Subject: Unattended balloon launch stations for our upper-air network

Hello,

We run the sounding network of a national weather service. Many of our sites will soon have no night staff, so we need an automatic radiosonde launch station in a 20 ft container. We plan to put up ten a year.

Each station flies two soundings a day, some 700 a year, and must launch twelve between visits. A balloon takes 1.5 m³ of helium and is then about 1.4 m across. Its neck fits a 30 mm spigot. The whole flight train, balloon included, weighs up to 1.5 kg. The sonde is a box of 95 x 95 x 90 mm, started by infrared, and needs a satellite fix before release. Filling should take under ten minutes.

The station travels by truck and is lifted by ISO 1161 corner fittings on 20 ft centres. It may weigh 4 t without site works and gas, and be 2.55 m wide on the road.

Our sites see -15 to +30 °C, rain, 1 kPa of snow and gusts of 30 m/s. We launch in winds up to 20 m/s. The supply is 230 V single phase; please stay within 2.3 kW with all heating on. If the mains fail, the station must close itself against the weather.

We use helium only, from two 200 bar bundles beside the station, with DIN 477 No. 6 outlets. They need a roof over them. A leak must not endanger anyone indoors.

One person loads all twelve flights in one visit, under cover, and must be safe from moving machinery. The station should also hold the receiver and a desk.

We aim at 100,000 euros a station without gas, balloons and sondes. Whatever else flies away with a balloon should cost under one euro a flight.

Kind regards,
Upper-air network group

## Design

**1. What the balloon and the weather ask for**

The balloon sets the widths: 1.4 m across, and it must stand out of the wind while it fills. Its gross lift is about 1.5 m³ x 1 kg/m³ x 9.81 = 15 N, so holding it is easy. The roof is the harder load. Wind of 20 m/s has a pressure of 0.5 x 1.25 x 20² = 250 Pa, a 30 m/s gust 560 Pa, and snow adds 1 kPa.

**2. Twelve flights, one place to fill**

Twelve separate launch bins, each 1.5 m wide, need three rows of four, or 4.5 m of width; the container has 2.4 m. A straight line of trays, 0.5 m each, takes the full 6 m. A carousel of twelve trays, 2,200 mm across, fits one end and leaves a room for the operator. It needs only one filling head and one launch tube.

The tube is 1,994 mm inside. With the carousel on its axis, a nozzle at 280 mm radius leaves the balloon 997 - 280 - 700 = 17 mm to the wall, and the trays, which reach out to 1,042 mm, cannot lift out. I move the carousel back by 80 mm. The gap becomes 97 mm, and the tray at the filling place lies wholly inside the tube.

The tube's wall ends 1,420 mm above the slab, just over the trays, and its rim stands at 3,725 mm. The filled balloon's top is about 760 mm below the rim.

**3. A tube without a mould**

A glass-fibre tube would let radio through, but it needs a 2 m mould for ten pieces a year. The price aim decides for 3 mm aluminium, rolled in six segments and welded into an upper and a lower tube. It screens the sonde, so a GNSS repeater and a pick-up antenna look in from the partition through the loading opening.

**4. A roof that opens in wind**

A hinged flap over the tube has up to 2.13 x 2.44 = 5.2 m². Upright in 20 m/s it takes 250 x 5.2 x 1.07 = 1.4 kN m at its hinge. A lid that slides 2,225 mm along the roof stays flat.

Over the full 5.2 m², uplift at 20 m/s can reach 1.3 kN, about the weight of lid and carriage (some 125 kg). In a 30 m/s gust it reaches 2.9 kN. Four keepers with acetal pads therefore hook under the rails.

- **Drive:** two racks and 25-tooth pinions of module 4 on one cross shaft keep the sides together. 1,350 rpm / 60 x π x 100 mm gives 118 mm/s, so 19 s a stroke. The rated 500 N needs 25 N m at the shaft; the 180 W motor gives 1.27 x 60 = 76 N m before the worm's losses. I estimate 450 N at 25 m/s, still to be tested. A 30 m/s gust could ask for 450 x 1.44 = 650 N, over the rating but under the 830 N peak; if the lid stalls in one, it needs a larger motor.
- **Snow:** half of 5.2 kN on a 40 x 60 x 4 cross bar, freely supported over 2,300 mm, bends it by about 6 mm, at 65 N/mm². A rail sinks some 4 to 5 mm between brackets, and one roller's 1.6 kN at mid-span gives it 85 N/mm². S235 yields at 235. The bar passes 18 mm over the rim's seal.
- **Seal:** a strip brush under the lid lies 2 mm deep on the rim's rubber.

**5. Turning the carousel gently**

If all 100 kg sat at the rim, reaching 8 degrees/s in one second would take 100 x 1.1² x 0.14 = 17 N m. The drive is rated at 100 N m through 200:1 worm stages and a 5:1 belt. Its slip clutch limits the peak to 150 N m, or 136 N at the rim. The spindle runs in two 30208 tapered roller bearings. The encoder sits on the spindle, so belt and clutch slip don't spoil the position.

**6. Holding, filling and letting go**

Each balloon sits on a throw-away nozzle with a duckbill valve. Below the deck, a 25 mm air cylinder lifts a gas socket over the stem: 491 mm² x 0.6 N/mm² = 295 N. That would push the nozzle out, so a fork first slides into its waist. The fork's 16 mm cylinder pulls 151 x 0.6 = 90 N against the friction of a 15 N balloon. Its valve is bistable, so a power cut releases nothing.

The socket's funnel catches a stem 7 mm off and the fork's mouth a waist 6.5 mm off. But each seat floats by only 2.5 mm, so the welded deck quadrants must place it that closely, to be measured on the first drum. At 200 l/min, 1,500 l take 7.5 minutes.

**7. One euro a flight**

Ten stations use some 7,000 nozzles a year. Turning each one would not meet the aim, so the nozzle is moulded in PP, the only moulded piece that I design. The trays are vacuum formed. Nearly all the rest is cut, bent, sawn, turned, milled or printed, without large tools.

**8. A shell built for its openings**

A bought container would lose much of its roof and door end to our openings. I weld the shell from S235 sections and 2 mm corrugated panels between ISO 1161 castings. The roof round the tube is 5 mm plate. Over the vent hood the shell is 2,504 mm wide.

Forty-millimetre sandwich panels line walls and ceiling, 80 mm boards lie under the floor, and each room has a 750 W heater.

**9. One person, moving machinery and helium**

A partition with a switched door divides the rooms. With it open, the carousel only creeps, at 1.6 degrees/s, while both buttons of a two-hand box are held. The operator stands on a 280 mm platform and loads through an opening in the tube, 672 mm high in the clear.

The gas supply valve sits outside, on the bundle's regulator, and opens only for filling. An oxygen monitor shuts both gas valves and starts fan and beacon. The bundles stand under a steel canopy; its middle purlin carries up to 1.2 N/mm of snow over 3,840 mm, which gives 141 N/mm² in a 60 x 60 x 4 tube, against a yield of 235.

**10. Cables and hoses**

No wire goes onto the carousel. Power and signals run in high trunking and along the floor, then under the pedestal's cover. The socket's hose has a free loop for its 50 mm stroke. A 1,500 VA backup supply feeds controls and drives, so the lid closes when the mains fail. Without any power, a cordless driver turns the lid motor. That motor sits some 3.2 m above the slab, where a fall can kill, so before release the site works must gain a wheeled work platform with guard rails for this and all other work on the roof, parked and tied down away from the tube, as its rails would catch a balloon in wind; it adds to the price.

**Making**

- Shell, rails, carriage, pedestal: sawn and laser-cut S235, welded, then painted.
- Tube, lid, drum: 5052 aluminium, cut, rolled and welded.
- Spindle, housing, hub, rollers, seats: turned.
- Matching holes of tube flanges, lid and carriage: drilled after welding.
- Bought: gearmotors, bearings, cylinders, valves, electrics, linings, seals.

**Assembly and service**

1. Weld and paint the shell.
2. Bring floor, lining, partition and gas panel through the roof opening.
3. Lower in the pedestal with drive and filling head.
4. Add hub, four drum quadrants and trays. The 2,200 mm drum cannot pass the collar's 2,030 mm bore whole; in quarters it also comes out for repair.
5. Hang the tube, then fit lid drive, carriage and lid.
6. Carry cabinets through the door, wire them and hang the door.
7. For the road, take lid, carriage, end stops and upper tube off again, which leaves 3,090 mm of height over the rails. Under the EU's 4 m road limit, that asks for a low truck, with its deck at 910 mm or less. On site, refit them from the work platform and add blocks, step, antennas and canopy.

**Check against the brief**

- Ten a year: met by processes without large tools.
- Twelve flights, 1.5 kg trains, 1.4 m balloon: met, 97 mm to the wall. A train near 1.5 kg needs more gas to climb; a balloon of 1.9 m³ still has 29 mm.
- Filling: met by the flow setting, 7.5 of 10 minutes. For 1.9 m³, 9.5 is too close, so the needle valve must then be set to 250 l/min, for 7.6.
- Infrared start and satellite fix: to be tested inside the metal tube.
- Mass: met, 3.5 of 4 t. Width: met, 2,504 of 2,550 mm over the vent hood, with lid and masts off for the road. Lifting points: met, with a spreader frame that keeps the slings off the rails.
- Snow: the lid's cross bars, its rails and the canopy purlin carry it by the sums above; opening the lid under it, the lid's skin and the other roof parts are to be tested.
- Launch at 20 m/s, gusts of 30 m/s: to be tested.
- -15 to +30 °C: to be tested. I estimate the launch room 21 K above the outside. There is no air conditioning.
- 230 V, 2.3 kW: not shown as a steady load, as the estimated 10 A x 230 V with all heating on is the whole 2.3 kW and must be measured; missed for the seconds of a lid or carousel start. Before release, one room heater must be made to switch off while either moves: its 750 W cover the 750 VA that everything on the backup supply then needs at most, which is still to be tested. The model still lacks both this heater switching and the work platform.
- Closing on mains failure: to be tested; 750 VA needed, 1,500 VA there.
- Bundle outlets and roof: met, DIN 477 No. 6 union nuts and a canopy of 4.0 x 2.1 m. Receiver and desk: met, in the operator's room.
- Helium safety, machine safety and rain-tightness: to be tested.
- Loading under cover: met. By one person: open, as the nozzle seat lies 820 mm in from the drum's rim, a long bend; the reach must be tried, and a loading aid added if it strains.
- Prices: not costed. Before release, the station must be priced against 100,000 euros, and nozzle, valve, retaining ring and neck clamp together against one euro. Aluminium tube, tool-free sheet work and the moulded nozzle serve them.

Still open: the loading opening has no door, and needs a curtain if rain or cold comes through; the gas socket is open to rain between release and closing, and needs a cap or a helium purge. Each rail has only three brackets, which the stresses in part 4 allow.

design.py (build123d, millimetres) builds the pieces and their assembly, and ends with product, the parts list, where each made piece names the folder of its shop programs. Its other words: bodies: what moves as one, the first standing still; joins: how the copies of a body hold; joints: a tree, each at 0 in the pose drawn; stops: copies that meet at the end of a range; couples: gears, screws, belts and cables; cables: drawn only; order: each copy with the way it comes from, and how far; show: about six seconds of the product at work; beside: lies by the product; bends: pressed aside as the other moves; carries: the load of its use; yearly: how many are made in a year; spec: the ratings, loads, sizes and flows of such a product; drives: what moves each axis; tools: tool points with their payload; unit: two parts of one bought reducer or screw; tolerances: datums, sizes and fits that matter, by piece. Part 1 of 8:

FILE: design.py
"""Automatic radiosonde launch station in a 20 ft container: a twelve-tray carousel under a 2 m launch tube, a filling head and a sliding lid."""
import functools
import math

from build123d import *


# ---- Shell. x runs across it, y along it with the door at -y. Sections are (width, height, wall).
LENGTH, WIDTH, HEIGHT = 6058, 2438, 2896
BLOCK, BLOCK_AT, BLOCK_JOINT = (500, 500, 280), (1135, 2930), (12, 5)  # a joint's width and depth
CASTING = (162, 178, 118)  # ISO 1161
CASTING_HOLES = (2259, 5853)  # ISO 668 centres of the apertures
BASE = BLOCK[2]
TOP = BASE + HEIGHT
HALF_X, HALF_Y = WIDTH / 2 - CASTING[0], LENGTH / 2 - CASTING[1]  # between the corner posts
FACE_X, FACE_Y = WIDTH / 2 - 4, LENGTH / 2 - 4  # outer faces of rails and panels
POST = (*CASTING[:2], 4)
TOP_RAIL, BOTTOM_RAIL, ROOF_BEAM = (60, 100, 3), (160, 60, 4), (60, 40, 3)
INNER_X, INNER_Y = FACE_X - TOP_RAIL[0], FACE_Y - TOP_RAIL[0]
FLOOR, EAVE = BASE + 178, TOP - CASTING[2]
ROOF, WALL_H = EAVE + TOP_RAIL[1], EAVE - FLOOR
CROSS_MEMBER, CROSS_MEMBERS = (120, 45, 3), 19
BOARD_T, BOARD_W = 25, 2 * INNER_Y / 5
BOARD_HALF, CROSS_PITCH, FLOOR_SCREW_X = INNER_X - 2, BOARD_W / 4, 900
PANEL_T, PANEL_R = 2, 16
SIDE_WAVE, END_WAVE, ROOF_WAVE = (278, 72, 70, 36), (254, 80, 80, 36), (209, 70, 95, 18)  # pitch, outer flat, inner flat, depth; the roof's ribs stand up from its outer flats
SIDE_PANEL_W, ROOF_PANEL_W = 4 * SIDE_WAVE[0], 5 * ROOF_WAVE[0]
RIBS_FROM = -2620
RIBS_TO = RIBS_FROM + 3 * ROOF_PANEL_W
PLATE_T, FLARE = 5, 0.7  # a flush 2 mm sheet reaches that far into the round of a tube's corner, for its weld
LINING_T, LINING_W, FIT_GAP = 40, 1140, 8  # the fit-out is that much smaller than the welded shell
INSULATION_T, FLOOR_VENT_D, INSULATION_HOLE_X = 80, 152, 1020  # under the floor
ROOM_X, ROOM_Y = (face - SIDE_WAVE[3] - PANEL_T - LINING_T for face in (FACE_X, FACE_Y))
CEILING, CEILING_W = ROOF - PANEL_T - LINING_T, (RIBS_TO + HALF_Y) / 3
HOOD, HOOD_Y, HOOD_Z = (400, 220, 70), -45, 2890
VENT, VENT_Z = (50, 110), 2970
SIDE_SIGN, SIDE_SIGN_AT = (600, 230), (1250, 2585)

# ---- Door end
OPENING = (-215, 590, 608, 2680)  # left, right, bottom, top
JAMB, THRESHOLD = (80, 60, 3), (150, 60, 3)
OPENING_W, OPENING_H = OPENING[1] - OPENING[0], OPENING[3] - OPENING[2]
DOOR_X, DOOR_Z = (OPENING[0] + OPENING[1]) / 2, (OPENING[2] + OPENING[3]) / 2
SURROUND = (OPENING[0] - JAMB[0], OPENING[1] + JAMB[0], OPENING[3] + JAMB[0])
PROFILE, DOOR_GAP = (40, 40, 3), 4  # aluminium tube of the doors and the partition
DOOR_W, DOOR_H = OPENING_W - 2 * DOOR_GAP, OPENING_H - 2 * DOOR_GAP
SKIN_T, SKIN_INSET = 2, 25
HINGE_X, HINGE_Y, HINGE_Z = OPENING[0] - 20, -FACE_Y - 20, (850, 2370)
LEAF_SCREWS, STRAP_SCREWS = [(-38, -30), (-38, 30)], (110, 220)  # from the hinge pin
HINGE_RAIL_L, DOOR_SWING = 220, 176
DOOR_STOP, WALL_STOP_Z = (40, 32, 60), 700  # foot, top, height
LATCH_X, LATCH_Z, LOCK_Z = 525, 1615, 1355
DOOR_SEAL, SEAL_WALL, SEAL_SQUEEZE, TONGUE_T = (24, 16), 1.5, 3, 8
REBATE = (25, 6)  # flat bar round the opening, behind the seal
BARREL_HOLE, BARREL_FLATS, BARREL_SLEEVE = 22.5, 20.1, (30, 3)  # the usual cut-out of a quarter-turn latch; a spacer between the skins
DOOR_SIGN, DOOR_SIGN_AT = (570, 210), (185, 2190)
LAMP_AT, LAMP_SCREWS = (215, 2990), (-110, 110)
BOX_AT, BOX_HOLE = (640, 2985), (572, 2960)
ARRESTER_AT, INLET_AT = (960, 3100), (930, 650)
PLUG_AT, PLUG_L, FEED_AT = (-70, 65), 170, (-92, 12)  # under the inlet, along the wall and off it; the plug hangs clear of the corner block
BOX_SCREWS, ARRESTER_SCREWS, INLET_SCREWS = [(-10, -60), (-10, 60)], [(-35, 0), (35, 0)], [(0, -80), (0, 80)]
PILOT, CLINCH_HOLE, EARTH_Y = 3.8, 5.4, -2720  # for 4.8 tapping screws; for M4 clinch nuts; the earth stud
RIVET_NUTS, RIVET_SINK = {5: (7, 12.5, 5.5), 6: (9, 14.5, 6.5)}, 0.6  # by thread: hole, length, threaded length; the depth of the head
SOCKET_TUBE, SOCKET_L, SOCKET_Z, MAST = (57, 8), 120, 3040, (40, 3)
SOCKET_Y, MAST_Y = -FACE_Y - SOCKET_TUBE[0] / 2, -FACE_Y - SOCKET_TUBE[1] - MAST[0] / 2  # two screws push each mast against the back of its socket
DOME_X, DOME_Z, DOME_R, DOME_H = -1015, 3545, 175, 215
WHIP_X, WHIP_L = 865, 820
ARM, ARM_Z, SHIELD_X, WIND_X, WIND_Z = (30, 30, 2), 3270, 1230, 1365, 3920
WIND_MAST, PUCK_AT = (30, 2), (980, -2640)
MOBILE, MOBILE_AT = (70, 24), (710, -2830)
HEADER_EARTHS = [(770, 3110), (1040, 3110)]  # studs for the arresters' earth leads

# ---- Step
STEP_X, STEP_W, STEP_BAR, STEP_RISE = 250, 860, (30, 30, 2), 220
STEP_BACK, STEP_TOP_FRONT, STEP_FRONT, LOW_TREAD_D = -3070, -3590, -3890, 250
TREAD_T, TREAD_LIP, STEP_FOOT = 3, 35, (60, 60, 5)
STEP_FRAME_H = STEP_RISE - STEP_BAR[1]
STRINGER_LEAN, STEP_BRACE_LEAN = 55, 60
LOW_BEARERS, TOP_BEARERS = (50, 215), (60, 260, 460)  # under the treads, from their front edges

# ---- Canopy over the gas bundles
CANOPY_X, CANOPY_Y, CANOPY_Z, CANOPY_SLOPE, CANOPY_W = 3400, -1100, 2490, 8, 2130
CANOPY_WAVE, CANOPY_T = (200, 116, 40, 18), 0.6
CANOPY_SHEET_W = 5 * CANOPY_WAVE[0]
CANOPY_L = 4 * CANOPY_SHEET_W
CANOPY_BAR, CANOPY_BEAMS, CANOPY_FOOT = (60, 60, 2), (160, 2085), (140, 140, 8)
CANOPY_GIRDER, CANOPY_PURLIN_X = (*CANOPY_BAR[:2], 4), sum(CANOPY_BEAMS) / 2  # beams, rafters and a middle purlin, for 1 kPa of snow
CANOPY_LAP, CANOPY_THREAD, CANOPY_HOLE = 60, 6, 9  # the frame is drilled and tapped after welding
CANOPY_SCREWS, ANCHORS = [k * CANOPY_WAVE[0] for k in range(-2, 3)], [(-50, -50), (50, 50)]  # a screw in every valley
BUNDLE, BUNDLE_X, BUNDLE_Y, CYLINDER_PITCH, MANIFOLD_TOP = (1000, 780, 1900), 4640, (130, 2150), 232, 1790
BUNDLE_RIM, BUNDLE_WINDOW, HANDWHEEL_Y = (15, 25), (520, 170), -170
OUTLET_X, OUTLET_THREAD, OUTLET_H, UNION_L = -340, (21.8, 1.814), 20, 14  # DIN 477 No. 6 for helium: W21.8 x 1/14, male on the bundle
BUNDLE_REGULATOR_H, PIGTAIL_NUT_H, SECOND_INLET = 95, 35, (-45, 0, 50)
G_3_8, G_3_8_L, SUPPLY_VALVE_H, SUPPLY_COIL = (16.662, 1.337), 12, 75, (62, 36)  # ISO 228, for the valve on the regulator's outlet; the coil's reach and height

TUBE_Y, TUBE_R, TUBE_T, TUBE_TOP, TUBE_BOTTOM = 1740, 1000, 3, 3725, 1420
SEAM_ANGLE = 210
COLLAR_T, FLANGE_T, FLANGE_R, TUBE_BOLT_R, TUBE_BOLTS = 12, 5, 1065, 1040, 24
COLLAR_GAP, FLANGE_HOLE, LARGE_WASHER = 15, 14, (30, 10.5, 2.5)  # collar and flanges are drilled after welding, from one ring jig
FLANGE_Z = ROOF + COLLAR_T + FLANGE_T  # where the two tubes meet
GASKET_T, FLANGE_GAP = 3, 2.4  # the tubes' walls butt when the gasket is squeezed by 20 %
WINDOW_ANGLE, WINDOW_Z, TRIM_PROUD = 90, (1510, 2190), 4  # loading opening
BLEED_ANGLES, BLEED_Z = (8, 16, 24, 32), (ROOF - 45, ROOF - 15)  # gas that gathers under the roof leaves by the tube

# ---- Lid (A4), drawn open
LID_Y = -485
LID_TRAVEL = TUBE_Y - LID_Y
TRACK_X, RAIL, RAIL_TOP = 1170, (30, 80, 3), 3370
RAIL_BRACKET, MIDDLE_BRACKET_Y = (100, 40, 6), 300
FRAME_BAR, BRACE_BAR, BRACE_LEAN = (40, 40, 3), (30, 30, 2), 42
FRAME_HALF, FRAME_TOP, LOW_BAR_Z = 1055, 3815, 3460
CROSS_BAR = (FRAME_BAR[0], 60, 4)
KEEPER_GAP, BUFFER, STOP_T, STOP_SCREWS_Z = 2, 30, 15, (3190, 3268)
KEEPER_PAD, KEEPER_PAD_X, PAD_SCREWS = (13, 90, 8), -8, (-30, 30)
LIMIT_X, LIMIT_GAP, LIMIT_STAND = TRACK_X - 9, 2.5, (30, 50, 5)  # its reach, width and thickness; a keeper comes over its switch 50 before the buffers
RAIL_FROM, RAIL_TO = LID_Y - FRAME_HALF - BUFFER, TUBE_Y + FRAME_HALF + BUFFER
STOP_SCREW_X = TRACK_X + 28
ROLLER_D, ROLLER_FLANGE_D, ROLLER_W, ROLLER_Y, CHEEK_T, CHEEK_W = 60, 72, 38, 830, 5, 100
ROLLER_GROOVE = RAIL[0] + 2  # the right rollers guide; the left ones are plain and let the rails stray by 4
AXLE_Z = RAIL_TOP + ROLLER_D / 2
ROLLER_BEARING, PRESS = (12, 28, 8), 0.02  # 6001; the mean interference of all bearing seats, which with JS7 comes to N7
ROLLER_FLOAT = 0.6  # one seat is that much deeper: its bearing goes in as far as the spacer, and the axle bolt's force stays off the balls
LID_T, GABLE_T, LID_GAP = 2, 5, 4  # the lid drops over the carriage with that much room at each end, which shims then fill
LID_HALF = FRAME_HALF + LID_GAP + GABLE_T
LID_HOLE, LID_WASHER = 9, (18, 6.4, 1.6)  # the holes of lid and carriage are drilled after welding
LID_FOLDS = [(0, 78), (600, 55), (1145, 0), (1220, 0)]  # across, and the underside's height over the frame
PURLINS_X, WING_SCREWS_Y = (-LID_FOLDS[1][0], 0, LID_FOLDS[1][0]), (-200, 0, 200)
LID_SKIRT_R, LID_SKIRT_Z, BRUSH_H, RIM_BULB = TUBE_R + 3, -35, 45, 12  # the skirt's brush lies 2 deep on the rim's bulb
SIDE_SKIRT_FROM, END_SKIRT_FROM = -45, 45
LID_CORNERS, LID_SEAM, LID_SCREWS_X = [(680, LID_HALF), (1220, 190)], 470, (-550, 0, 550)
LID_FOAM_T = 25
# rack and pinion on both sides, from one cross shaft
MODULE, PINION_TEETH, PINION_W, PINION_HUB, BACKLASH = 4, 25, 20, (50, 20), 0.4
PINION_R = MODULE * PINION_TEETH / 2
SHIM_T, MESH_GAP = 3, 1  # shims under bearing and gearbox are chosen so that the racks run this far off the pitch circle, as the rails sag
SHAFT_D, SHAFT_Y, SHAFT_HALF = 25, 660, 1139
BEARING_STAND, BEARING_STAND_L, PILLOW_X, PILLOW_H, PILLOW_BOLTS = (60, 100, 5), 160, -1060, 36.5, 105  # UCP205
SHAFT_Z = ROOF + BEARING_STAND[1] + SHIM_T + PILLOW_H
MOTOR_STAND, MOTOR_STAND_L, LID_MOTOR_X, MOTOR_FEET = (140, 60, 5), 120, 1015, (92, 80)
RACK, RACK_X, RACK_PAST = (12, 30), 1129, 55
RACK_L = LID_TRAVEL + 2 * RACK_PAST
HANGER, HANGERS_Y, RACK_SCREW_H = (40, 15), (-980, -330, 330, 980), 16
PINION_KEY, SHAFT_KEY = (8, 7, 32), (8, 7, 50)  # DIN 6885 A
ROOF_GLAND_AT = (880, 640)

# ---- Carousel (A1)
CAROUSEL_Y = TUBE_Y + 80  # so the balloon has 97 to the tube's wall, and the tray at the filling place lifts out inside the tube
TRAYS, DECK, DECK_T, DRUM_R, DRUM_H, SKIRT_T = 12, 1400, 4, 1100, 220, 3
KERB = 6  # the skirt stands over the deck, so that rain runs into the trays and through them to the pan
TRAY_ANGLE, FILL_ANGLE, NOZZLE_R = 360 / TRAYS, -90, 280
TRAY_FROM, TRAY_TO, TRAY_MARGIN, TRAY_LIP, TRAY_DEPTH, TRAY_T, TRAY_DRAFT, TRAY_CORNER = 400, 1000, 22, 19, 130, 2.1, 8, 45  # 3 mm sheet, thinned by forming
SONDE_R, SONDE, EYE_D, COVER_FROM = 520, (95, 95, 90), 30, 700
SONDE_PAD, TRAY_DRAIN_D, TRAY_DRAINS = (45, 10), 12, [(x, s * y) for x, y in ((640, 90), (930, 160)) for s in (-1, 1)]  # the pad's radius and height
RIB_T, RIB_SHAPE, RIB_BOLTS = 4, [(142, 50), (380, 50), (560, 196)], [(350, 28), (1020, 165)]  # radius, depth
HUB_D, HUB_T, HUB_BOSS, HUB_H, HUB_BORE, HUB_BOLT_R, HUB_SPIGOT_H = 280, 20, 100, 80, 45, 120, 10
HUB_Z, CLAMP_RING = DECK - DECK_T - HUB_H, (340, 8)
PAN_R, PAN_T, PAN_H, DRAIN_AT = 990, 1.5, 40, (700, 1630)
PEDESTAL_R, PEDESTAL_T, PEDESTAL_TOP, TABLE_R, TABLE_T = 380, 4, 1045, 400, 12
FOOT_RING, FOOT_BOLT_R = (320, 450, 10), 420
FOOT_Z = FLOOR + PAN_T
COLUMN_Z, COLUMN_H = FOOT_Z + FOOT_RING[2], PEDESTAL_TOP - TABLE_T - FOOT_Z - FOOT_RING[2]
HATCH_FROM, HATCH_ANGLE, HATCH_LAP, HATCH_Z = 195, 80, 6, (560, 1025)
HATCH_SCREWS_Z = (600, 985)
TAPER = (40, 80, 19.75, 18, 16)  # 30208: bore, outside, width, inner ring, outer ring
HOUSING_D, HOUSING_FLANGE, HOUSING_H, HOUSING_BORE, HOUSING_BOLT_R = 110, (170, 15), 200, 70, 70
HOUSING_Z = PEDESTAL_TOP - TABLE_T
LOWER_SEAT, UPPER_SEAT = HOUSING_Z + 22, HOUSING_Z + 167
SEAL = (50, 80, 8)
SPINDLE_Z, PULLEY_BORE, PULLEY_TOP = 950, 35, 1018
SPINDLE_TOP, SHAFT_NUT = DECK - DECK_T + HUB_SPIGOT_H - 2, (58, 9)  # KM8, M40 x 1.5
RELIEF = (37.7, 1034, 1038)  # behind the thread: diameter, from, to
HUB_KEY, PULLEY_KEY = (14, 9, 56), (10, 8, 50)
HUB_KEY_Z, PULLEY_KEY_Z = HUB_Z + HUB_H / 2, (SPINDLE_Z + PULLEY_TOP) / 2
BELT_PITCH, BELT_W, BELT_Z, BELT_CENTRES, PULLEY_TEETH, PULLEY_W = 8, 30, 974, 241, (120, 24), 38
BRACKET_T, BRACKET_Z, BRACKET_X, BRACKET_Y = 5, 925, (185, 305), (85, 135)
BRACKET_BOLTS = [(x, y) for x in (210, 280) for y in (-118, 118)]
REDUCER_SCREWS, OUTPUT_D = 70, 19
ENCODER_RING, ENCODER_HUB, READER, READER_GAP, READER_PLATE_T = (81.5, 10), (62, 18), (25, 35, 10), 0.25, 4
DISTRIBUTOR_AT, DISTRIBUTOR_SCREWS, SENSOR_HOLE = (130, -200), [(-65, 0), (65, 0)], (250, -200)

# ---- Filling head (A2, A3); x is the radius from the carousel's axis
STEM_D, STEM_L, GROOVE_D, GROOVE_Z, NECK_D, NOZZLE_CONE = 20, 125, 14, (-81, -71), 30, 6
SEAT_D, SEAT_FLANGE, SEAT_L, SEAT_FLOAT = 40, (64, 5), 40, 2.5  # each seat floats that far in the deck, and follows fork and socket
SEAT_WASHER_T, CIRCLIP, CIRCLIP_GROOVE = 2, (1.75, 4.4, 6), (37.5, 1.85)  # DIN 471 for 40: thickness, width, lugs
LIFT, LIFT_CYLINDER = 50, (39.5, 89, 26, 5, 10, 6, 6)  # ISO 21287 25 x 50: side, length, holes apart, their thread, rod, its stand-out, its thread
FORK_STROKE, FORK_CYLINDER = 25, (29, 60, 18, 4, 8, 4.5, 4)  # 16 x 25
HEAD_FOOT, HEAD_BOLTS = (170, 590, 55, 10), [(x, y) for x in (190, 345) for y in (-38, 38)]
HEAD_DOWELS, HEAD_HEATER_Z, HEAD_HEATER_SCREWS = [(215, -45), (365, 0)], 1170, [(0, -45), (0, 45)]
HEAD_Z = PEDESTAL_TOP + HEAD_FOOT[3]
SOCKET_D, SOCKET_BORE, SOCKET_H, SOCKET_DEPTH, PORT_Z = 35, STEM_D + 0.5, 115, 45, 20
SOCKET_BASE = HEAD_Z + LIFT_CYLINDER[1] + LIFT_CYLINDER[5]
O_RING, O_RING_GROOVE, O_RING_Z = (19.5, 2), (23.3, 2.8), SOCKET_H - 14
G_1_4 = (13.157, 1.337)  # ISO 228
HEAD_COLUMN, HEAD_COLUMN_X, HEAD_T, SHELF_Z, BUSH_D, BUSH_SCREW_Y = (30, 50, 3), 230, 8, 1236, 44, 28
FORK, FORK_TIP, FORK_Z = (90, 36, 6), NOZZLE_R - 13, DECK + sum(GROOVE_Z) / 2
FORK_TABLE_Z, GUIDE_X, GUIDE_W, FORK_CHANNEL = FORK_Z - 15, (212, 260), 74, (FORK[1] + 0.8, FORK[2] + 0.6)
GUIDE_H, GUIDE_SCREWS = FORK_Z - FORK[2] / 2 - 0.05 + FORK_CHANNEL[1] - FORK_TABLE_Z, [(x, y) for x in (222, 250) for y in (-29, 29)]
FORK_NUT_H = 3.2
FORK_CYLINDER_X = FORK_TIP - FORK[0] - FORK_NUT_H - FORK_CYLINDER[5] - FORK_CYLINDER[1]
LINK_BOARD, LINK_HOLES, LINK_BOX, LINK_EARS = (70, 50), (60, 40), (100, 80, 34), 114
LINK_WALL, LINK_GASKET_T, LINK_GASKET_GAP, LINK_GLAND_Z = 4, 1.5, 1.2, 17  # the window stops on four posts, with the gasket squeezed by 20 %
BALLOON_R, BALLOON_Z, BALLOON_RISE = 700, 860, 3800

# ---- Partition, cabinets and gas panel
PARTITION_Y, TRANSOM_Z, KICK_Z, GLASS_T = -280, 2520, 820, 6  # it leaves a passage of 950 before the drum, and the wall's vent in the launch room
FRAME_W, PARTITION_TOP = ROOM_X - FIT_GAP, CEILING - FIT_GAP  # packers, chosen to fit, fill the gaps to walls and ceiling
BAY_W, CLEAT, CLEAT_HOLE = FRAME_W - 2 * PROFILE[0], (30, 50, 4), 35  # two frames, each of which passes the roof's opening
INNER_DOOR_W, INNER_DOOR_H = BAY_W - 2 * DOOR_GAP, TRANSOM_Z - FLOOR - 1.5 * PROFILE[0] - 2 * DOOR_GAP
INNER_DOOR_X, INNER_DOOR_Z = FRAME_W / 2, (TRANSOM_Z + FLOOR + PROFILE[0] / 2) / 2
INNER_HINGE, INNER_HINGE_Z = (PROFILE[0] + DOOR_GAP / 2, PARTITION_Y - 30), (800, 2200)
GLAZING_BEAD, BEAD_OFFSET, PANE_GAP, LONG_BEAD_SCREWS, SHORT_BEAD_SCREWS = (15, 12), 12, 4, (-840, -280, 280, 840), (-300, 300)  # the door's pane sits in a gasket between beads
INNER_LATCH_X, INNER_LATCH_Z, STRIKER = INNER_DOOR_X + (INNER_DOOR_W - PROFILE[0]) / 2, 1500, (25, 60, 10)
LOW_TRANSIT, HIGH_TRANSIT, TRANSIT = (-1010, 560), (-1010, 2900), (120, 50)
HIGH_LANES = 11
CABINET, CABINET_T, CABINET_Y, CABINET_X = (800, 1400, 300), 1.5, -2200, -1130
PLATE, PLATE_Y, PLATE_Z, PLATE_BOLTS = (720, 1160, 3), 750, 20, (660, 1100)
DIN_RAILS, DIN_L, DIN_SCREWS = (1180, 900, 380), 640, 600  # EN 60715, 35 x 7.5
DRIVER_BOARD, DRIVER_HOLES, DRIVER_AT, STANDOFF_H = (100, 70), (90, 60), (150, 620), 10
DESK, DESK_AT, DESK_T, DESK_SHELF = (750, 600, 900), (-560, -1050), 2, 420
DESK_SCREWS = [(x, z) for x in (-335, 335) for z in (80, 820)]
GAS_PANEL, GAS_PANEL_T, PANEL_STAY = (460, 1060, 90), 5, (20, 20, 2)
GAS_PANEL_AT = (PANEL_STAY[0] - ROOM_X, 650)
GAS_LINE_X, GAS_UNITS_Y, GAS_AXIS, GAS_PIPE = -150, (170, 310, 450, 590, 730), 25, (12, 1)
AIR_VALVES_AT, PANEL_STOP_AT, PANEL_BOX_AT = [(90, 300), (90, 420)], (110, 800), (90, 600)
COMPRESSOR_AT, HEATER_AT, LAUNCH_HEATER_AT, CEILING_LAMP_Y = (-560, -530), (1060, -1700), (1060, 300), -1500
CEILING_LAMP, LAUNCH_LAMP_Y = (100, 1200, 60), -100  # the launch room's lamp lies across, and shines through the loading opening onto the tray
LIGHT_SWITCH, LIGHT_SWITCH_AT, ROCKER = (80, 80, 40), (780, FLOOR + 1100), (27, 56, 4)  # inside, on the door's latch side
DRYER, DRYER_AT = (140, 240, 90), (-250, 660)
FAN, FAN_D, GRILLE, GRILLE_AT = (230, 160, 60), 140, (300, 100), (-620, 690)  # air comes in by the floor vent, passes the partition's grille, and leaves by the fan behind the wall's hood
JOG_BOX, JOG_BOX_AT, JOG_BUTTONS = (380, 110, 70), (-50, FLOOR + 1100), 280  # on the left wall; ISO 13851 wants the buttons 260 apart, ISO 13857 the drum 850 away
PLATFORM, PLATFORM_Y = (600, 400, 280), 500
MAINS_HOLE, GAS_HOLE = (CABINET_X + 110, CABINET_Y - 310), (GAS_PANEL_AT[0] + GAS_PANEL_T + GAS_AXIS, GAS_PANEL_AT[1] + GAS_LINE_X)
LEAD_X = GAS_LINE_X + 40  # the supply valve's lead leaves beside the hose
LEAD_HOLE = (GAS_HOLE[0], GAS_PANEL_AT[1] + LEAD_X)
TRAY_Z, CABLE_TRAY = 2840, (130, 40)

X, Y, Z = Vector(1, 0, 0), Vector(0, 1, 0), Vector(0, 0, 1)
CUT, SIDES = Mode.SUBTRACT, (-1, 1)
CORNERS = [(sx, sy) for sx in SIDES for sy in SIDES]
AT = {}  # the places of each piece's copies


def at(x, y, z, up=Z, along=None):
    """The place whose z axis points along up and whose x axis points along along."""
    return Plane((x, y, z), x_dir=along or (Y if abs(up.X) > 0.9 else X), z_dir=up).location


def turn(angle):
    return Location((0, 0, 0), (0, 0, angle))


def polar(radius, angle):
    return radius * math.cos(math.radians(angle)), radius * math.sin(math.radians(angle))


def grid(wide, high, about=(0, 0)):
    return [(about[0] + sx * wide / 2, about[1] + sy * high / 2) for sx, sy in CORNERS]


def shifted(points, by):
    return [(x + by[0], y + by[1]) for x, y in points]


def tan(angle):
    return math.tan(math.radians(angle))


# ---- Features, used inside a BuildPart

def block(x0, x1, y0, y1, z0, z1, mode=Mode.ADD):
    with Locations(((x0 + x1) / 2, (y0 + y1) / 2, (z0 + z1) / 2)):
        Box(abs(x1 - x0), abs(y1 - y0), abs(z1 - z0), mode=mode)


def pins(d, length, starts, way=Z, mode=Mode.ADD):
    with Locations(*[at(*(*start, 0)[:3], up=way) for start in starts]):
        Cylinder(d / 2, length, align=(Align.CENTER, Align.CENTER, Align.MIN), mode=mode)


def holes(d, depth, starts, way=Z):
    if starts:
        pins(d, depth, starts, way, CUT)


def rivet_nut_holes(d, wall, starts, way):
    """Through a wall, sunk for the head of a rivet nut of that thread."""
    hole = RIVET_NUTS[d][0]
    holes(hole, wall, starts, way)
    with Locations(*[at(*start, up=way) for start in starts]):
        Cone(hole / 2 + RIVET_SINK, hole / 2, RIVET_SINK, align=(Align.CENTER, Align.CENTER, Align.MIN), mode=CUT)


def radial_holes(d, radius, spots):
    """Through a shell about z, at (angle, height)."""
    for angle, z in spots:
        holes(d, 20, [(*polar(radius - 10, angle), z)], Vector(*polar(1, angle)))


def keyway(key, shaft_d, z):
    """The seat of a parallel key in a shaft along z, on +x."""
    extrude(Plane.YZ.offset(shaft_d / 2 - key_depth(key)) * key_outline(key, z), amount=key[1], mode=CUT)


def key_depth(key):
    return {7: 4, 8: 5, 9: 5.5}[key[1]]


def key_outline(key, z=0):
    with BuildSketch() as outline:
        with Locations((0, z)):
            SlotOverall(key[2], key[0], rotation=90)
    return outline.sketch


def hub_keyway(key, shaft_d):
    """How far the keyway of a hub reaches from the axis."""
    return shaft_d / 2 - key_depth(key) + key[1] + 0.3


# ---- Sketches

def polygon(points, radius=0):
    with BuildSketch() as shape:
        area = sum(a[0] * b[1] - a[1] * b[0] for a, b in zip(points, [*points[1:], points[0]]))
        Polygon(*(points if area > 0 else points[::-1]), align=None)
        if radius:
            fillet(shape.vertices(), radius)
    return shape.sketch


def rectangle(x0, x1, y0, y1, radius=0):
    return polygon([(x0, y0), (x1, y0), (x1, y1), (x0, y1)], radius)


def box_profile(w, h, wall):
    with BuildSketch() as profile:
        RectangleRounded(w, h, 1.5 * wall)
        RectangleRounded(w - 2 * wall, h - 2 * wall, wall / 2, mode=CUT)
    return profile.sketch


def channel_profile(w, h, wall):
    return polygon([(-w / 2, 0), (w / 2, 0), (w / 2, h), (w / 2 - wall, h), (w / 2 - wall, wall), (wall - w / 2, wall), (wall - w / 2, h), (-w / 2, h)])


def folded(points, t, radius):
    """The section of a sheet whose middle runs through the points, with that radius inside each bend."""
    points = [Vector(*p) for p in points]
    ways = [(b - a).normalized() for a, b in zip(points, points[1:])]
    with BuildSketch() as section:
        with BuildLine():
            ends = []
            for side in SIDES:
                beside = [Vector(-way.Y, way.X) * (side * t / 2) for way in ways]
                here = points[0] + beside[0]
                for corner, a, b, off_a, off_b in zip(points[1:], ways, ways[1:], beside, beside[1:]):
                    back = (radius + t / 2) * tan(a.get_angle(b) / 2)
                    Line(here, corner - a * back + off_a)
                    here = corner + b * back + off_b
                    TangentArc(corner - a * back + off_a, here, tangent=a)
                Line(here, points[-1] + beside[-1])
                ends.append((points[0] + beside[0], points[-1] + beside[-1]))
            for a, b in zip(*ends):
                Line(a, b)
        make_face()
    return section.sketch


def corrugation(wave, count, t=PANEL_T, margins=(0, 0), lap=0):
    """Trapezoid waves about x = 0, from the middle of one outer flat to another; the outer face lies on y = 0, and the last flat stands out by lap."""
    pitch, outer, inner, depth = wave
    points = [(-count * pitch / 2 - margins[0], t / 2)]
    for k in range(count):
        middle = (k - (count - 1) / 2) * pitch
        points += [(middle - (pitch - outer) / 2, t / 2), (middle - inner / 2, t / 2 + depth), (middle + inner / 2, t / 2 + depth), (middle + (pitch - outer) / 2, t / 2)]
    return folded([*points[:-1], (points[-1][0], t / 2 - lap), (count * pitch / 2 + margins[1], t / 2 - lap)], t, PANEL_R)


# ---- Plain shapes that many pieces share

def prism(sketch, length, drilled=()):
    """A sketch on z = 0, extruded, with through holes given as (diameter, points)."""
    with BuildPart() as piece:
        extrude(sketch, amount=length, dir=Z)
        for d, points in drilled:
            holes(d, length, points)
    return piece.part


def plate(w, h, t, radius=0, drilled=()):
    return prism(rectangle(-w / 2, w / 2, -h / 2, h / 2, radius), t, drilled)


def box_tube(section, length, mitres=(0, 0), drilled=(), rivet_nuts=()):
    """Sawn tube along z; a mitre rises with x. Holes are (diameter, depth, starts, way), and those for rivet nuts (thread, starts, way)."""
    with BuildPart() as tube:
        extrude(Plane.XY.offset(-100) * box_profile(*section), amount=length + 200)
        split(bisect_by=Plane((0, 0, 0), z_dir=(-tan(mitres[0]), 0, 1)), keep=Keep.TOP)
        split(bisect_by=Plane((0, 0, length), z_dir=(-tan(mitres[1]), 0, 1)), keep=Keep.BOTTOM)
        for hole in drilled:
            holes(*hole)
        for d, starts, way in rivet_nuts:
            rivet_nut_holes(d, section[2], starts, way)
    return tube.part


def ring(outside, inside, length):
    with BuildPart() as piece:
        pins(outside, length, [(0, 0)])
        holes(inside, length, [(0, 0)])
    return piece.part


def turned(profile):
    """A half section, (radius, z), revolved about z."""
    with BuildPart() as piece:
        revolve(Plane.XZ * polygon(profile), Axis.Z)
    return piece.part


def arc_of(r0, r1, height, angle, drilled=()):
    """Part of a ring or of a rolled shell, from +x anticlockwise."""
    with BuildPart() as piece:
        revolve(Plane.XZ * rectangle(r0, r1, 0, height), Axis.Z, angle)
        for d, points in drilled:
            holes(d, height, points)
    return piece.part


# ---- Standard parts

NUTS, BONDING_STUD_L = {4: (7, FORK_NUT_H), 6: (10, 5.2), 8: (13, 6.8), 10: (16, 8.4), 12: (18, 10.8)}, 20  # across flats, height


@functools.cache
def make_cap_screw(d, length):  # ISO 4762
    head, key = {3: (5.5, 2.5), 4: (7, 3), 5: (8.5, 4), 6: (10, 5), 8: (13, 6), 10: (16, 8)}[d]
    with BuildPart() as screw:
        pins(head, d, [(0, 0)])
        pins(d, length, [(0, 0)], -Z)
        with BuildSketch(Plane.XY.offset(d)):
            RegularPolygon(key / 2, 6, major_radius=False)
        extrude(amount=-0.55 * d, mode=CUT)
    return screw.part


@functools.cache
def make_hex_bolt(d, length):  # ISO 4017
    flats, high = {4: (7, 2.8), 6: (10, 4), 8: (13, 5.3), 10: (16, 6.4), 12: (18, 7.5)}[d]
    with BuildPart() as bolt:
        with BuildSketch():
            RegularPolygon(flats / 2, 6, major_radius=False)
        extrude(amount=high)
        pins(d, length, [(0, 0)], -Z)
    return bolt.part


@functools.cache
def make_nut(d):  # ISO 4032
    return make_thin_nut(d, *NUTS[d])


@functools.cache
def make_lock_nut(d):  # ISO 7040
    flats, high = NUTS[d]
    with BuildPart() as nut:
        add(make_nut(d))
        add(turned([(d / 2, high), (0.47 * flats, high), (0.47 * flats, high + 0.2 * d), (0.4 * flats, high + 0.3 * d), (d / 2, high + 0.3 * d)]))
    return nut.part


def make_thin_nut(d, flats, high):
    with BuildPart() as nut:
        with BuildSketch():
            RegularPolygon(flats / 2, 6, major_radius=False)
            Circle(d / 2, mode=CUT)
        extrude(amount=high)
    return nut.part


def make_rivet_nut(d):
    """Flush in a wall under z = 0. The collar that setting folds behind the wall is left off."""
    hole, long, thread = RIVET_NUTS[d]
    body, neck = hole / 2 - 0.02, 0.58 * d
    return turned([(neck, 0), (body + RIVET_SINK, 0), (body, -RIVET_SINK), (body, -long), (d / 2, -long), (d / 2, thread - long), (neck, thread - long)])


def make_clinch_nut():  # M4
    return turned([(2, -0.9), (CLINCH_HOLE / 2, -0.9), (CLINCH_HOLE / 2, 0), (3.95, 0), (3.95, 2), (2, 2)])


def make_bonding_stud():
    """An M6 weld stud for an earth wire, with its contact flange, nuts and toothed washers."""
    return turned([(0, 0), (7, 0), (7, 2), (5, 2), (5, 6), (6, 6), (6, 9), (5, 9), (5, 14), (3, 14), (3, BONDING_STUD_L), (0, BONDING_STUD_L)])


@functools.cache
def make_tapping_screw(d, length):
    return turned([(0, -length), (0.1 * d, -length), (d / 2, 0.8 * d - length), (d / 2, 0), (0.95 * d, 0), (0.95 * d, 0.48 * d), (0.63 * d, 0.83 * d), (0, 0.83 * d)])


def make_countersunk_screw(d, length):  # ISO 10642
    return turned([(0, -length), (d / 2, -length), (d / 2, -0.62 * d), (1.12 * d, 0), (0.42 * d, 0), (0.42 * d, -0.4 * d), (0, -0.4 * d)])


def make_stud(d, length):  # set screws and threaded rod
    with BuildPart() as stud:
        pins(d, length, [(0, 0)], -Z)
    return stud.part


def make_key(key):  # DIN 6885 A
    return prism(key_outline(key), key[1])


def make_gland(d, wall):
    """A cable gland through a wall that lies under z = 0."""
    return turned([(0.3 * d, -wall - 10), (d / 2, -wall - 10), (d / 2, 0), (0.68 * d, 0), (0.68 * d, 5), (0.6 * d, 5), (0.6 * d, 0.9 * d), (0.4 * d, 1.15 * d), (0.3 * d, 1.15 * d)])


def make_proximity_switch():
    """Inductive, M12 x 1; it senses toward -z."""
    return turned([(0, 0), (6, 0), (6, 58), (4.5, 58), (4.5, 70), (0, 70)])


# ================================================================ Shell

def make_corner_block():
    with BuildPart() as stone:
        block(-BLOCK[0] / 2, BLOCK[0] / 2, -BLOCK[1] / 2, BLOCK[1] / 2, 0, BLOCK[2])
        chamfer(stone.edges().filter_by(Axis.Z), 12)
        with Locations(*[(s * BLOCK[0] / 2, 0, BLOCK[2] / 2) for s in SIDES]):
            Box(2 * BLOCK_JOINT[1], BLOCK_JOINT[0], BLOCK[2], mode=CUT)
    return stone.part


def make_corner_casting(hand):
    """ISO 1161; its outer faces look to hand * x, +y and +z."""
    x, y = hand * (CASTING_HOLES[0] / 2 - HALF_X - CASTING[0] / 2), CASTING_HOLES[1] / 2 - HALF_Y - CASTING[1] / 2
    with BuildPart() as casting:
        Box(*CASTING)
        block(-62, 62, -76, 64, -43, 31, CUT)
        with BuildSketch():
            with Locations((x, y)):
                SlotOverall(124.5, 63.5, rotation=90)
        extrude(amount=CASTING[2], mode=CUT)
        for plane, across in ((Plane(at(0, y, -5, hand * X)), 0), (Plane(at(x, 0, -5, Y)), 90)):
            with BuildSketch(plane):
                SlotOverall(79.5, 51, rotation=across)
            extrude(amount=CASTING[1], mode=CUT)
    return casting.part


def make_corner_post():
    return box_tube(POST, HEIGHT - 2 * CASTING[2])


def make_bottom_rail():
    with BuildPart() as rail:
        extrude(channel_profile(*BOTTOM_RAIL), amount=2 * HALF_Y)
        holes(8, BOTTOM_RAIL[2], [(0, 0, HALF_Y - EARTH_Y)], Y)
    return rail.part


def make_sill():
    with BuildPart() as sill:
        extrude(channel_profile(*BOTTOM_RAIL), amount=2 * HALF_X)
    return sill.part


def make_cross_member():
    with BuildPart() as member:
        extrude(channel_profile(*CROSS_MEMBER), amount=2 * INNER_X)
        holes(6.6, CROSS_MEMBER[2], [(CROSS_MEMBER[0] / 2, CROSS_MEMBER[1] / 2, INNER_X + s * FLOOR_SCREW_X) for s in SIDES], -X)
    return member.part


def make_floor_ledger():
    return prism(channel_profile(*CROSS_MEMBER), 2 * HALF_X)


def make_top_rail():
    return box_tube(TOP_RAIL, 2 * HALF_Y)


def make_end_header():
    return box_tube(TOP_RAIL, 2 * HALF_X)


def make_door_header():
    screws = [(-TOP_RAIL[0] / 2, z - EAVE - TOP_RAIL[1] / 2, HALF_X + x) for x, z in shifted(ARRESTER_SCREWS, ARRESTER_AT)]
    return box_tube(TOP_RAIL, 2 * HALF_X, rivet_nuts=[(5, screws, X)])


def make_roof_beam():
    return box_tube(ROOF_BEAM, 2 * INNER_X)


def make_side_panel():
    return prism(corrugation(SIDE_WAVE, 4), WALL_H)


def make_side_end_panel():
    return prism(corrugation(SIDE_WAVE, 4, margins=(0, HALF_Y - 2.5 * SIDE_PANEL_W)), WALL_H)


def vent_slots():
    for x in (0, SIDE_WAVE[0] / 2):
        block(x - VENT[0] / 2, x + VENT[0] / 2, -1, 100, VENT_Z - FLOOR - VENT[1] / 2, VENT_Z - FLOOR + VENT[1] / 2, CUT)


def make_vent_panel():
    with BuildPart() as panel:
        extrude(corrugation(SIDE_WAVE, 4), amount=WALL_H, dir=Z)
        vent_slots()
    return panel.part


def make_end_panel():
    return prism(corrugation(END_WAVE, 4, margins=(0, HALF_X - 4 * END_WAVE[0])), WALL_H)


AJAR = polar(1, 180 - DOOR_SWING)  # the open door's skin meets the top edge of the stop
WALL_STOP_X = HINGE_X - DOOR_STOP[1] / 2 - ((DOOR_STOP[2] + FACE_Y + HINGE_Y) * AJAR[0] + FACE_Y + SKIN_T + HINGE_Y) / AJAR[1]


def make_left_door_panel():
    with BuildPart() as panel:
        extrude(corrugation(END_WAVE, 3, margins=(0, HALF_X + SURROUND[0] + FLARE - 3 * END_WAVE[0])), amount=WALL_H, dir=Z)
        holes(PILOT, PANEL_T, [(WALL_STOP_X + HALF_X - 1.5 * END_WAVE[0], 0, WALL_STOP_Z - FLOOR)], Y)
    return panel.part


def make_right_door_panel():
    with BuildPart() as panel:
        extrude(corrugation(END_WAVE, 1, margins=(FLARE, HALF_X - SURROUND[1] - END_WAVE[0])), amount=WALL_H, dir=Z)
        holes(PILOT, PANEL_T, [(x - SURROUND[1] - END_WAVE[0] / 2, 0, z - FLOOR) for x, z in shifted(INLET_SCREWS, INLET_AT)], Y)
    return panel.part


def make_roof_panel():
    """Its valleys lie flush with the top rails, and drain over them."""
    return prism(corrugation(ROOF_WAVE, 5), 2 * (INNER_X - PANEL_T))


def make_rib_closer():
    """It shuts the ends of a roof panel's ribs, which a container maker presses shut."""
    pitch, outer, inner, depth = ROOF_WAVE
    half, rib = ROOF_PANEL_W / 2, (((outer - pitch) / 2, 0), (-inner / 2, depth), (inner / 2, depth), ((pitch - outer) / 2, 0))
    top = [((k - 2) * pitch + x, PANEL_T + y) for k in range(5) for x, y in rib]
    return prism(polygon([(-half, -20), (-half, PANEL_T), *top, (half, PANEL_T), (half, -20)]), PANEL_T)


def notched(start, flare=0):
    """The outline of a roof plate from y = start to the end wall, round the corner posts."""
    half = [(INNER_X + flare, start), (INNER_X + flare, HALF_Y), (HALF_X, HALF_Y), (HALF_X, INNER_Y + flare)]
    return [*half, *[(-x, y) for x, y in half[::-1]]]


def make_front_roof_plate():
    return prism(polygon(notched(-RIBS_FROM, FLARE)), PANEL_T)


def make_tube_roof_plate():
    return prism(polygon(notched(RIBS_TO)), PLATE_T, [(2 * TUBE_BOLT_R + 30, [(0, TUBE_Y)]), (32, [ROOF_GLAND_AT])])


TUBE_BOLT_ANGLES = [(k + 0.5) * 360 / TUBE_BOLTS for k in range(TUBE_BOLTS)]
SEGMENT_BOLTS = [polar(TUBE_BOLT_R, angle) for angle in TUBE_BOLT_ANGLES[:TUBE_BOLTS // 3]]


def make_roof_collar():
    return arc_of(TUBE_R + COLLAR_GAP, FLANGE_R + 10, COLLAR_T, 120, [(10, SEGMENT_BOLTS)])


def make_hinge_jamb():
    return box_tube(JAMB, WALL_H, rivet_nuts=[(6, [(HINGE_X + x - OPENING[0] + JAMB[0] / 2, -JAMB[1] / 2, z + dz - FLOOR) for z in HINGE_Z for x, dz in LEAF_SCREWS], Y)])


def make_latch_jamb():
    return box_tube(JAMB, WALL_H, rivet_nuts=[(5, [(x - OPENING[1] - JAMB[0] / 2, -JAMB[1] / 2, z - FLOOR) for x, z in shifted(BOX_SCREWS, BOX_AT)], Y)])


def make_lintel():
    return box_tube(JAMB, OPENING_W)


def make_threshold():
    return box_tube(THRESHOLD, OPENING_W)


def make_rebate_bar(length):
    return plate(*REBATE, length)


def make_transom_plate():
    """Over the door; x and y are the wall's x and height."""
    return prism(rectangle(*OPENING[:2], SURROUND[2], EAVE), PLATE_T, [(5, [(LAMP_AT[0] + x, LAMP_AT[1]) for x in LAMP_SCREWS]), (10, [LAMP_AT]), (25, [BOX_HOLE])])


def make_vent_hood():
    """Open below and behind; z points away from the wall."""
    w, h, deep = HOOD
    with BuildPart() as hood:
        extrude(Plane.XZ * folded([(1 - w / 2, 0), (1 - w / 2, deep - 1), (w / 2 - 1, deep - 1), (w / 2 - 1, 0)], 2, 3), amount=h - 2, dir=Y)
    return hood.part


def make_hood_cap():
    return plate(HOOD[0], HOOD[2], 2)


def make_side_sign():
    return plate(*SIDE_SIGN, 2, 8)


FRONT_WALL, LEFT_WALL = at(0, -FACE_Y, 0, -Y), at(-FACE_X, 0, 0, -X, -Y)  # x along the wall, y up, z outward
TUBE, CAROUSEL = at(0, TUBE_Y, 0), at(0, CAROUSEL_Y, 0)
SEGMENTS = [TUBE * turn(SEAM_ANGLE + 120 * k) for k in range(3)]
CASTING_AT = [(sx * (HALF_X + CASTING[0] / 2), sy * (HALF_Y + CASTING[1] / 2)) for sx, sy in CORNERS]
AT["Corner block"] = [at(sx * BLOCK_AT[0], sy * BLOCK_AT[1], 0) for sx, sy in CORNERS]
for name, hand in (("Right corner casting", 1), ("Left corner casting", -1)):
    AT[name] = [at(x, y, z, up * Z, math.copysign(1, x) * hand * X) for up, z in ((-1, BASE + CASTING[2] / 2), (1, TOP - CASTING[2] / 2)) for x, y in CASTING_AT if x * y * up * hand > 0]
AT["Corner post"] = [at(x, y, BASE + CASTING[2]) for x, y in CASTING_AT]
AT["Bottom rail"] = [at(s * INNER_X, -s * HALF_Y, FLOOR - BOTTOM_RAIL[0] / 2, s * Y, Z) for s in SIDES]
AT["Earth stud"] = [at(-INNER_X - BOTTOM_RAIL[2], EARTH_Y, FLOOR - BOTTOM_RAIL[0] / 2, -X)]
AT["Earth stud nut"] = [place * at(0, 0, -BOTTOM_RAIL[2], -Z) for place in AT["Earth stud"]]
AT["Sill"] = [at(s * HALF_X, s * INNER_Y, FLOOR - BOTTOM_RAIL[0] / 2, -s * X, Z) for s in SIDES]

CROSS_Z = FLOOR - BOARD_T - CROSS_MEMBER[0] / 2
AT["Cross member"] = [at(INNER_X, (k - CROSS_MEMBERS // 2) * CROSS_PITCH - CROSS_MEMBER[1] / 2, CROSS_Z, -X, Z) for k in range(CROSS_MEMBERS)]
AT["Floor ledger"] = [at(-s * HALF_X, s * INNER_Y, CROSS_Z, s * X, Z) for s in SIDES]
AT["Top rail"] = [at(s * (FACE_X - TOP_RAIL[0] / 2), -HALF_Y, EAVE + TOP_RAIL[1] / 2, Y) for s in SIDES]
AT["Door header"], AT["End header"] = ([at(-HALF_X, s * (FACE_Y - TOP_RAIL[0] / 2), EAVE + TOP_RAIL[1] / 2, X)] for s in SIDES)
AT["Roof beam"] = [at(-INNER_X, RIBS_TO + ROOF_BEAM[0] / 2 + 5, ROOF - PLATE_T - ROOF_BEAM[1] / 2, X)]
AT["Side panel"] = [at(s * FACE_X, k * SIDE_PANEL_W, FLOOR, Z, s * Y) for s, k in ((-1, -1), (-1, 1), (1, -1), (1, 0), (1, 1))]
AT["Vent panel"] = [at(-FACE_X, 0, FLOOR, Z, -Y)]
AT["Side end panel"] = [at(sx * FACE_X, sy * 2 * SIDE_PANEL_W, FLOOR if sx == sy else EAVE, sx * sy * Z, sy * Y) for sx, sy in CORNERS]
AT["End panel"] = [at(s * 2 * END_WAVE[0], FACE_Y, EAVE if s > 0 else FLOOR, -s * Z, s * X) for s in SIDES]
AT["Left door panel"] = [at(1.5 * END_WAVE[0] - HALF_X, -FACE_Y, FLOOR)]
AT["Right door panel"] = [at(SURROUND[1] + END_WAVE[0] / 2, -FACE_Y, FLOOR)]
AT["Roof panel"] = [at(PANEL_T - INNER_X, RIBS_FROM + (k + 0.5) * ROOF_PANEL_W, ROOF - PANEL_T, X, Y) for k in range(3)]
AT["Rib closer"] = [place * at(0, 0, z) for z in (-PANEL_T, 2 * (INNER_X - PANEL_T)) for place in AT["Roof panel"]]
AT["Front roof plate"] = [at(0, 0, ROOF - PANEL_T, Z, -X)]
AT["Tube roof plate"] = [at(0, 0, ROOF - PLATE_T)]
AT["Roof collar"] = [place * at(0, 0, ROOF) for place in SEGMENTS]
AT["Hinge jamb"] = [at(OPENING[0] - JAMB[0] / 2, JAMB[1] / 2 - FACE_Y, FLOOR)]
AT["Latch jamb"] = [at(OPENING[1] + JAMB[0] / 2, JAMB[1] / 2 - FACE_Y, FLOOR)]
AT["Lintel"] = [at(OPENING[0], JAMB[1] / 2 - FACE_Y, OPENING[3] + JAMB[0] / 2, X, Z)]
AT["Threshold"] = [at(OPENING[0], THRESHOLD[1] / 2 - FACE_Y, FLOOR + THRESHOLD[0] / 2, X, Z)]
REBATE_Y, REBATE_L = PROFILE[1] + DOOR_SEAL[1] - SEAL_SQUEEZE + REBATE[1] / 2 - FACE_Y, OPENING_W - 2 * REBATE[0]
AT["Upright rebate bar"] = [at(DOOR_X + s * (OPENING_W - REBATE[0]) / 2, REBATE_Y, OPENING[2]) for s in SIDES]
AT["Cross rebate bar"] = [at(OPENING[0] + REBATE[0], REBATE_Y, DOOR_Z + s * (OPENING_H - REBATE[0]) / 2, X, Z) for s in SIDES]
AT["Transom plate"] = [FRONT_WALL * at(0, 0, -PLATE_T)]
AT["Vent hood"] = [LEFT_WALL * at(-HOOD_Y, HOOD_Z, 0)]
AT["Hood cap"] = [at(-FACE_X - HOOD[2] / 2, HOOD_Y, HOOD_Z + HOOD[1] - 2, Z, Y)]
AT["Side sign"] = [LEFT_WALL * at(-SIDE_SIGN_AT[0], SIDE_SIGN_AT[1], 0)]


# ================================================================ Floor and lining

FLOOR_SCREWS = [(s * FLOOR_SCREW_X, (k - 2) * BOARD_W + t * CROSS_PITCH) for k in range(5) for s, t in CORNERS]
PEDESTAL_BOLTS = [(x, CAROUSEL_Y + y) for x, y in (polar(FOOT_BOLT_R, 45 + 90 * k) for k in range(4))]
DOOR_STOP_AT = (INNER_HINGE[0] - 10, PARTITION_Y - 820)
FLOOR_BAYS = [(k + 0.5 - CROSS_MEMBERS // 2) * CROSS_PITCH for k in range(CROSS_MEMBERS - 1)]  # between the cross members
FLOOR_VENT_AT, INSULATION_W = (INSULATION_HOLE_X, FLOOR_BAYS[5]), CROSS_PITCH - CROSS_MEMBER[1] - 3.5
INSULATION_L = 2 * INNER_X - 10
CUT_BAYS = {"Gas floor insulation": (10, [(50, [GAS_HOLE]), (20, [LEAD_HOLE])]), "Drain floor insulation": (14, [(60, PEDESTAL_BOLTS[2:]), (40, [DRAIN_AT])]),
            "Pedestal floor insulation": (16, [(60, PEDESTAL_BOLTS[:2])])}  # the bay, and the holes for what passes the floor there
CEILING_HOLE_R, CORNER_AT = TUBE_BOLT_R + 20, (INNER_X / 2, 600)  # the ceiling's corners round the tube; their middles, from its axis
SCREWED_DOWN = {"Cabinet foot screw": (grid(200, 700, (CABINET_X + CABINET[2] / 2, CABINET_Y)), CABINET_T), "Desk foot screw": (grid(600, 450, DESK_AT), DESK_T),
                "Panel foot screw": ([(GAS_PANEL_AT[0] + 65, GAS_PANEL_AT[1] + y) for y in (-200, 0, 200)], GAS_PANEL_T),
                "Compressor screw": ([(COMPRESSOR_AT[0] + s * 170, COMPRESSOR_AT[1] - 120) for s in SIDES], 3), "Heater screw": ([(x - 60, y + s * 250) for x, y in (HEATER_AT, LAUNCH_HEATER_AT) for s in SIDES], 3),
                "Door stop screw": ([DOOR_STOP_AT], 3)}  # where, and through what thickness
PARTITION_POSTS = [s * INNER_DOOR_X + t * (BAY_W + PROFILE[0]) / 2 for s, t in CORNERS]
PARTITION_SCREWS = [(x, PARTITION_Y + math.copysign(PROFILE[1] / 2 + CLEAT_HOLE, x)) for x in PARTITION_POSTS]
FLOOR_HOLES = {3.4: [p for points, _ in SCREWED_DOWN.values() for p in points] + PARTITION_SCREWS, 6.6: FLOOR_SCREWS, 11: [*PEDESTAL_BOLTS, LEAD_HOLE], 32: [MAINS_HOLE, GAS_HOLE, DRAIN_AT], FLOOR_VENT_D: [FLOOR_VENT_AT]}


def board_outline(k):
    """Board k of five, from the door, about its own middle. The sealant in the gaps round it is left off."""
    half_w, half_l, notch = BOARD_W / 2 - 0.5, BOARD_HALF, HALF_Y - 2 * BOARD_W - 3
    half = [(half_l, -half_w), *([(half_l, notch), (HALF_X - 5, notch), (HALF_X - 5, half_w)] if k in (0, 4) else [(half_l, half_w)])]
    return polygon([(x, y if k else -y) for x, y in [*half, *[(-x, y) for x, y in half[::-1]]]], 8.5)


def board_holes(k):
    middle = (k - 2) * BOARD_W
    return {d: [(x, y - middle) for x, y in points if abs(y - middle) < BOARD_W / 2] for d, points in FLOOR_HOLES.items()}


def make_floor_board(k):
    with BuildPart() as board:
        extrude(board_outline(k), amount=-BOARD_T)
        for d, points in board_holes(k).items():
            holes(d, BOARD_T, points, -Z)
        with Locations(*board_holes(k)[6.6]):
            CounterSinkHole(3.3, 6.72, BOARD_T, 90)
    return board.part


def make_floor_insulation(long, wide, hole=False):
    """The hole is for the mains gland or the floor vent."""
    return plate(long, wide, INSULATION_T, 0, [(FLOOR_VENT_D + 10, [(INSULATION_HOLE_X, 0)])] * hole)


def make_cut_floor_insulation(name):
    bay, openings = CUT_BAYS[name]
    return plate(INSULATION_L, INSULATION_W, INSULATION_T, 0, [(d, shifted(points, (0, -FLOOR_BAYS[bay]))) for d, points in openings])


def make_floor_vent():
    """The station draws its air through it from the shade under the floor; its shutter and mesh are left off."""
    pipe, low = FLOOR_VENT_D / 2 - 0.5, -BOARD_T - INSULATION_T - 10
    with BuildPart() as vent:
        revolve(Plane.XZ * polygon([(0, 5), (pipe + 12, 5), (pipe + 16, 0), (pipe, 0), (pipe, low), (pipe - 2, low), (pipe - 2, 0), (0, 0)]), Axis.Z)
        with BuildSketch():
            with GridLocations(14, 0, 10, 1):
                Rectangle(10, FLOOR_VENT_D)
            Circle(pipe - 3, mode=Mode.INTERSECT)
        extrude(amount=5, mode=CUT)
    return vent.part


def make_lining(width, height):
    with BuildPart() as panel:
        block(-width / 2, width / 2, 0, LINING_T, 0, height)
    return panel.part
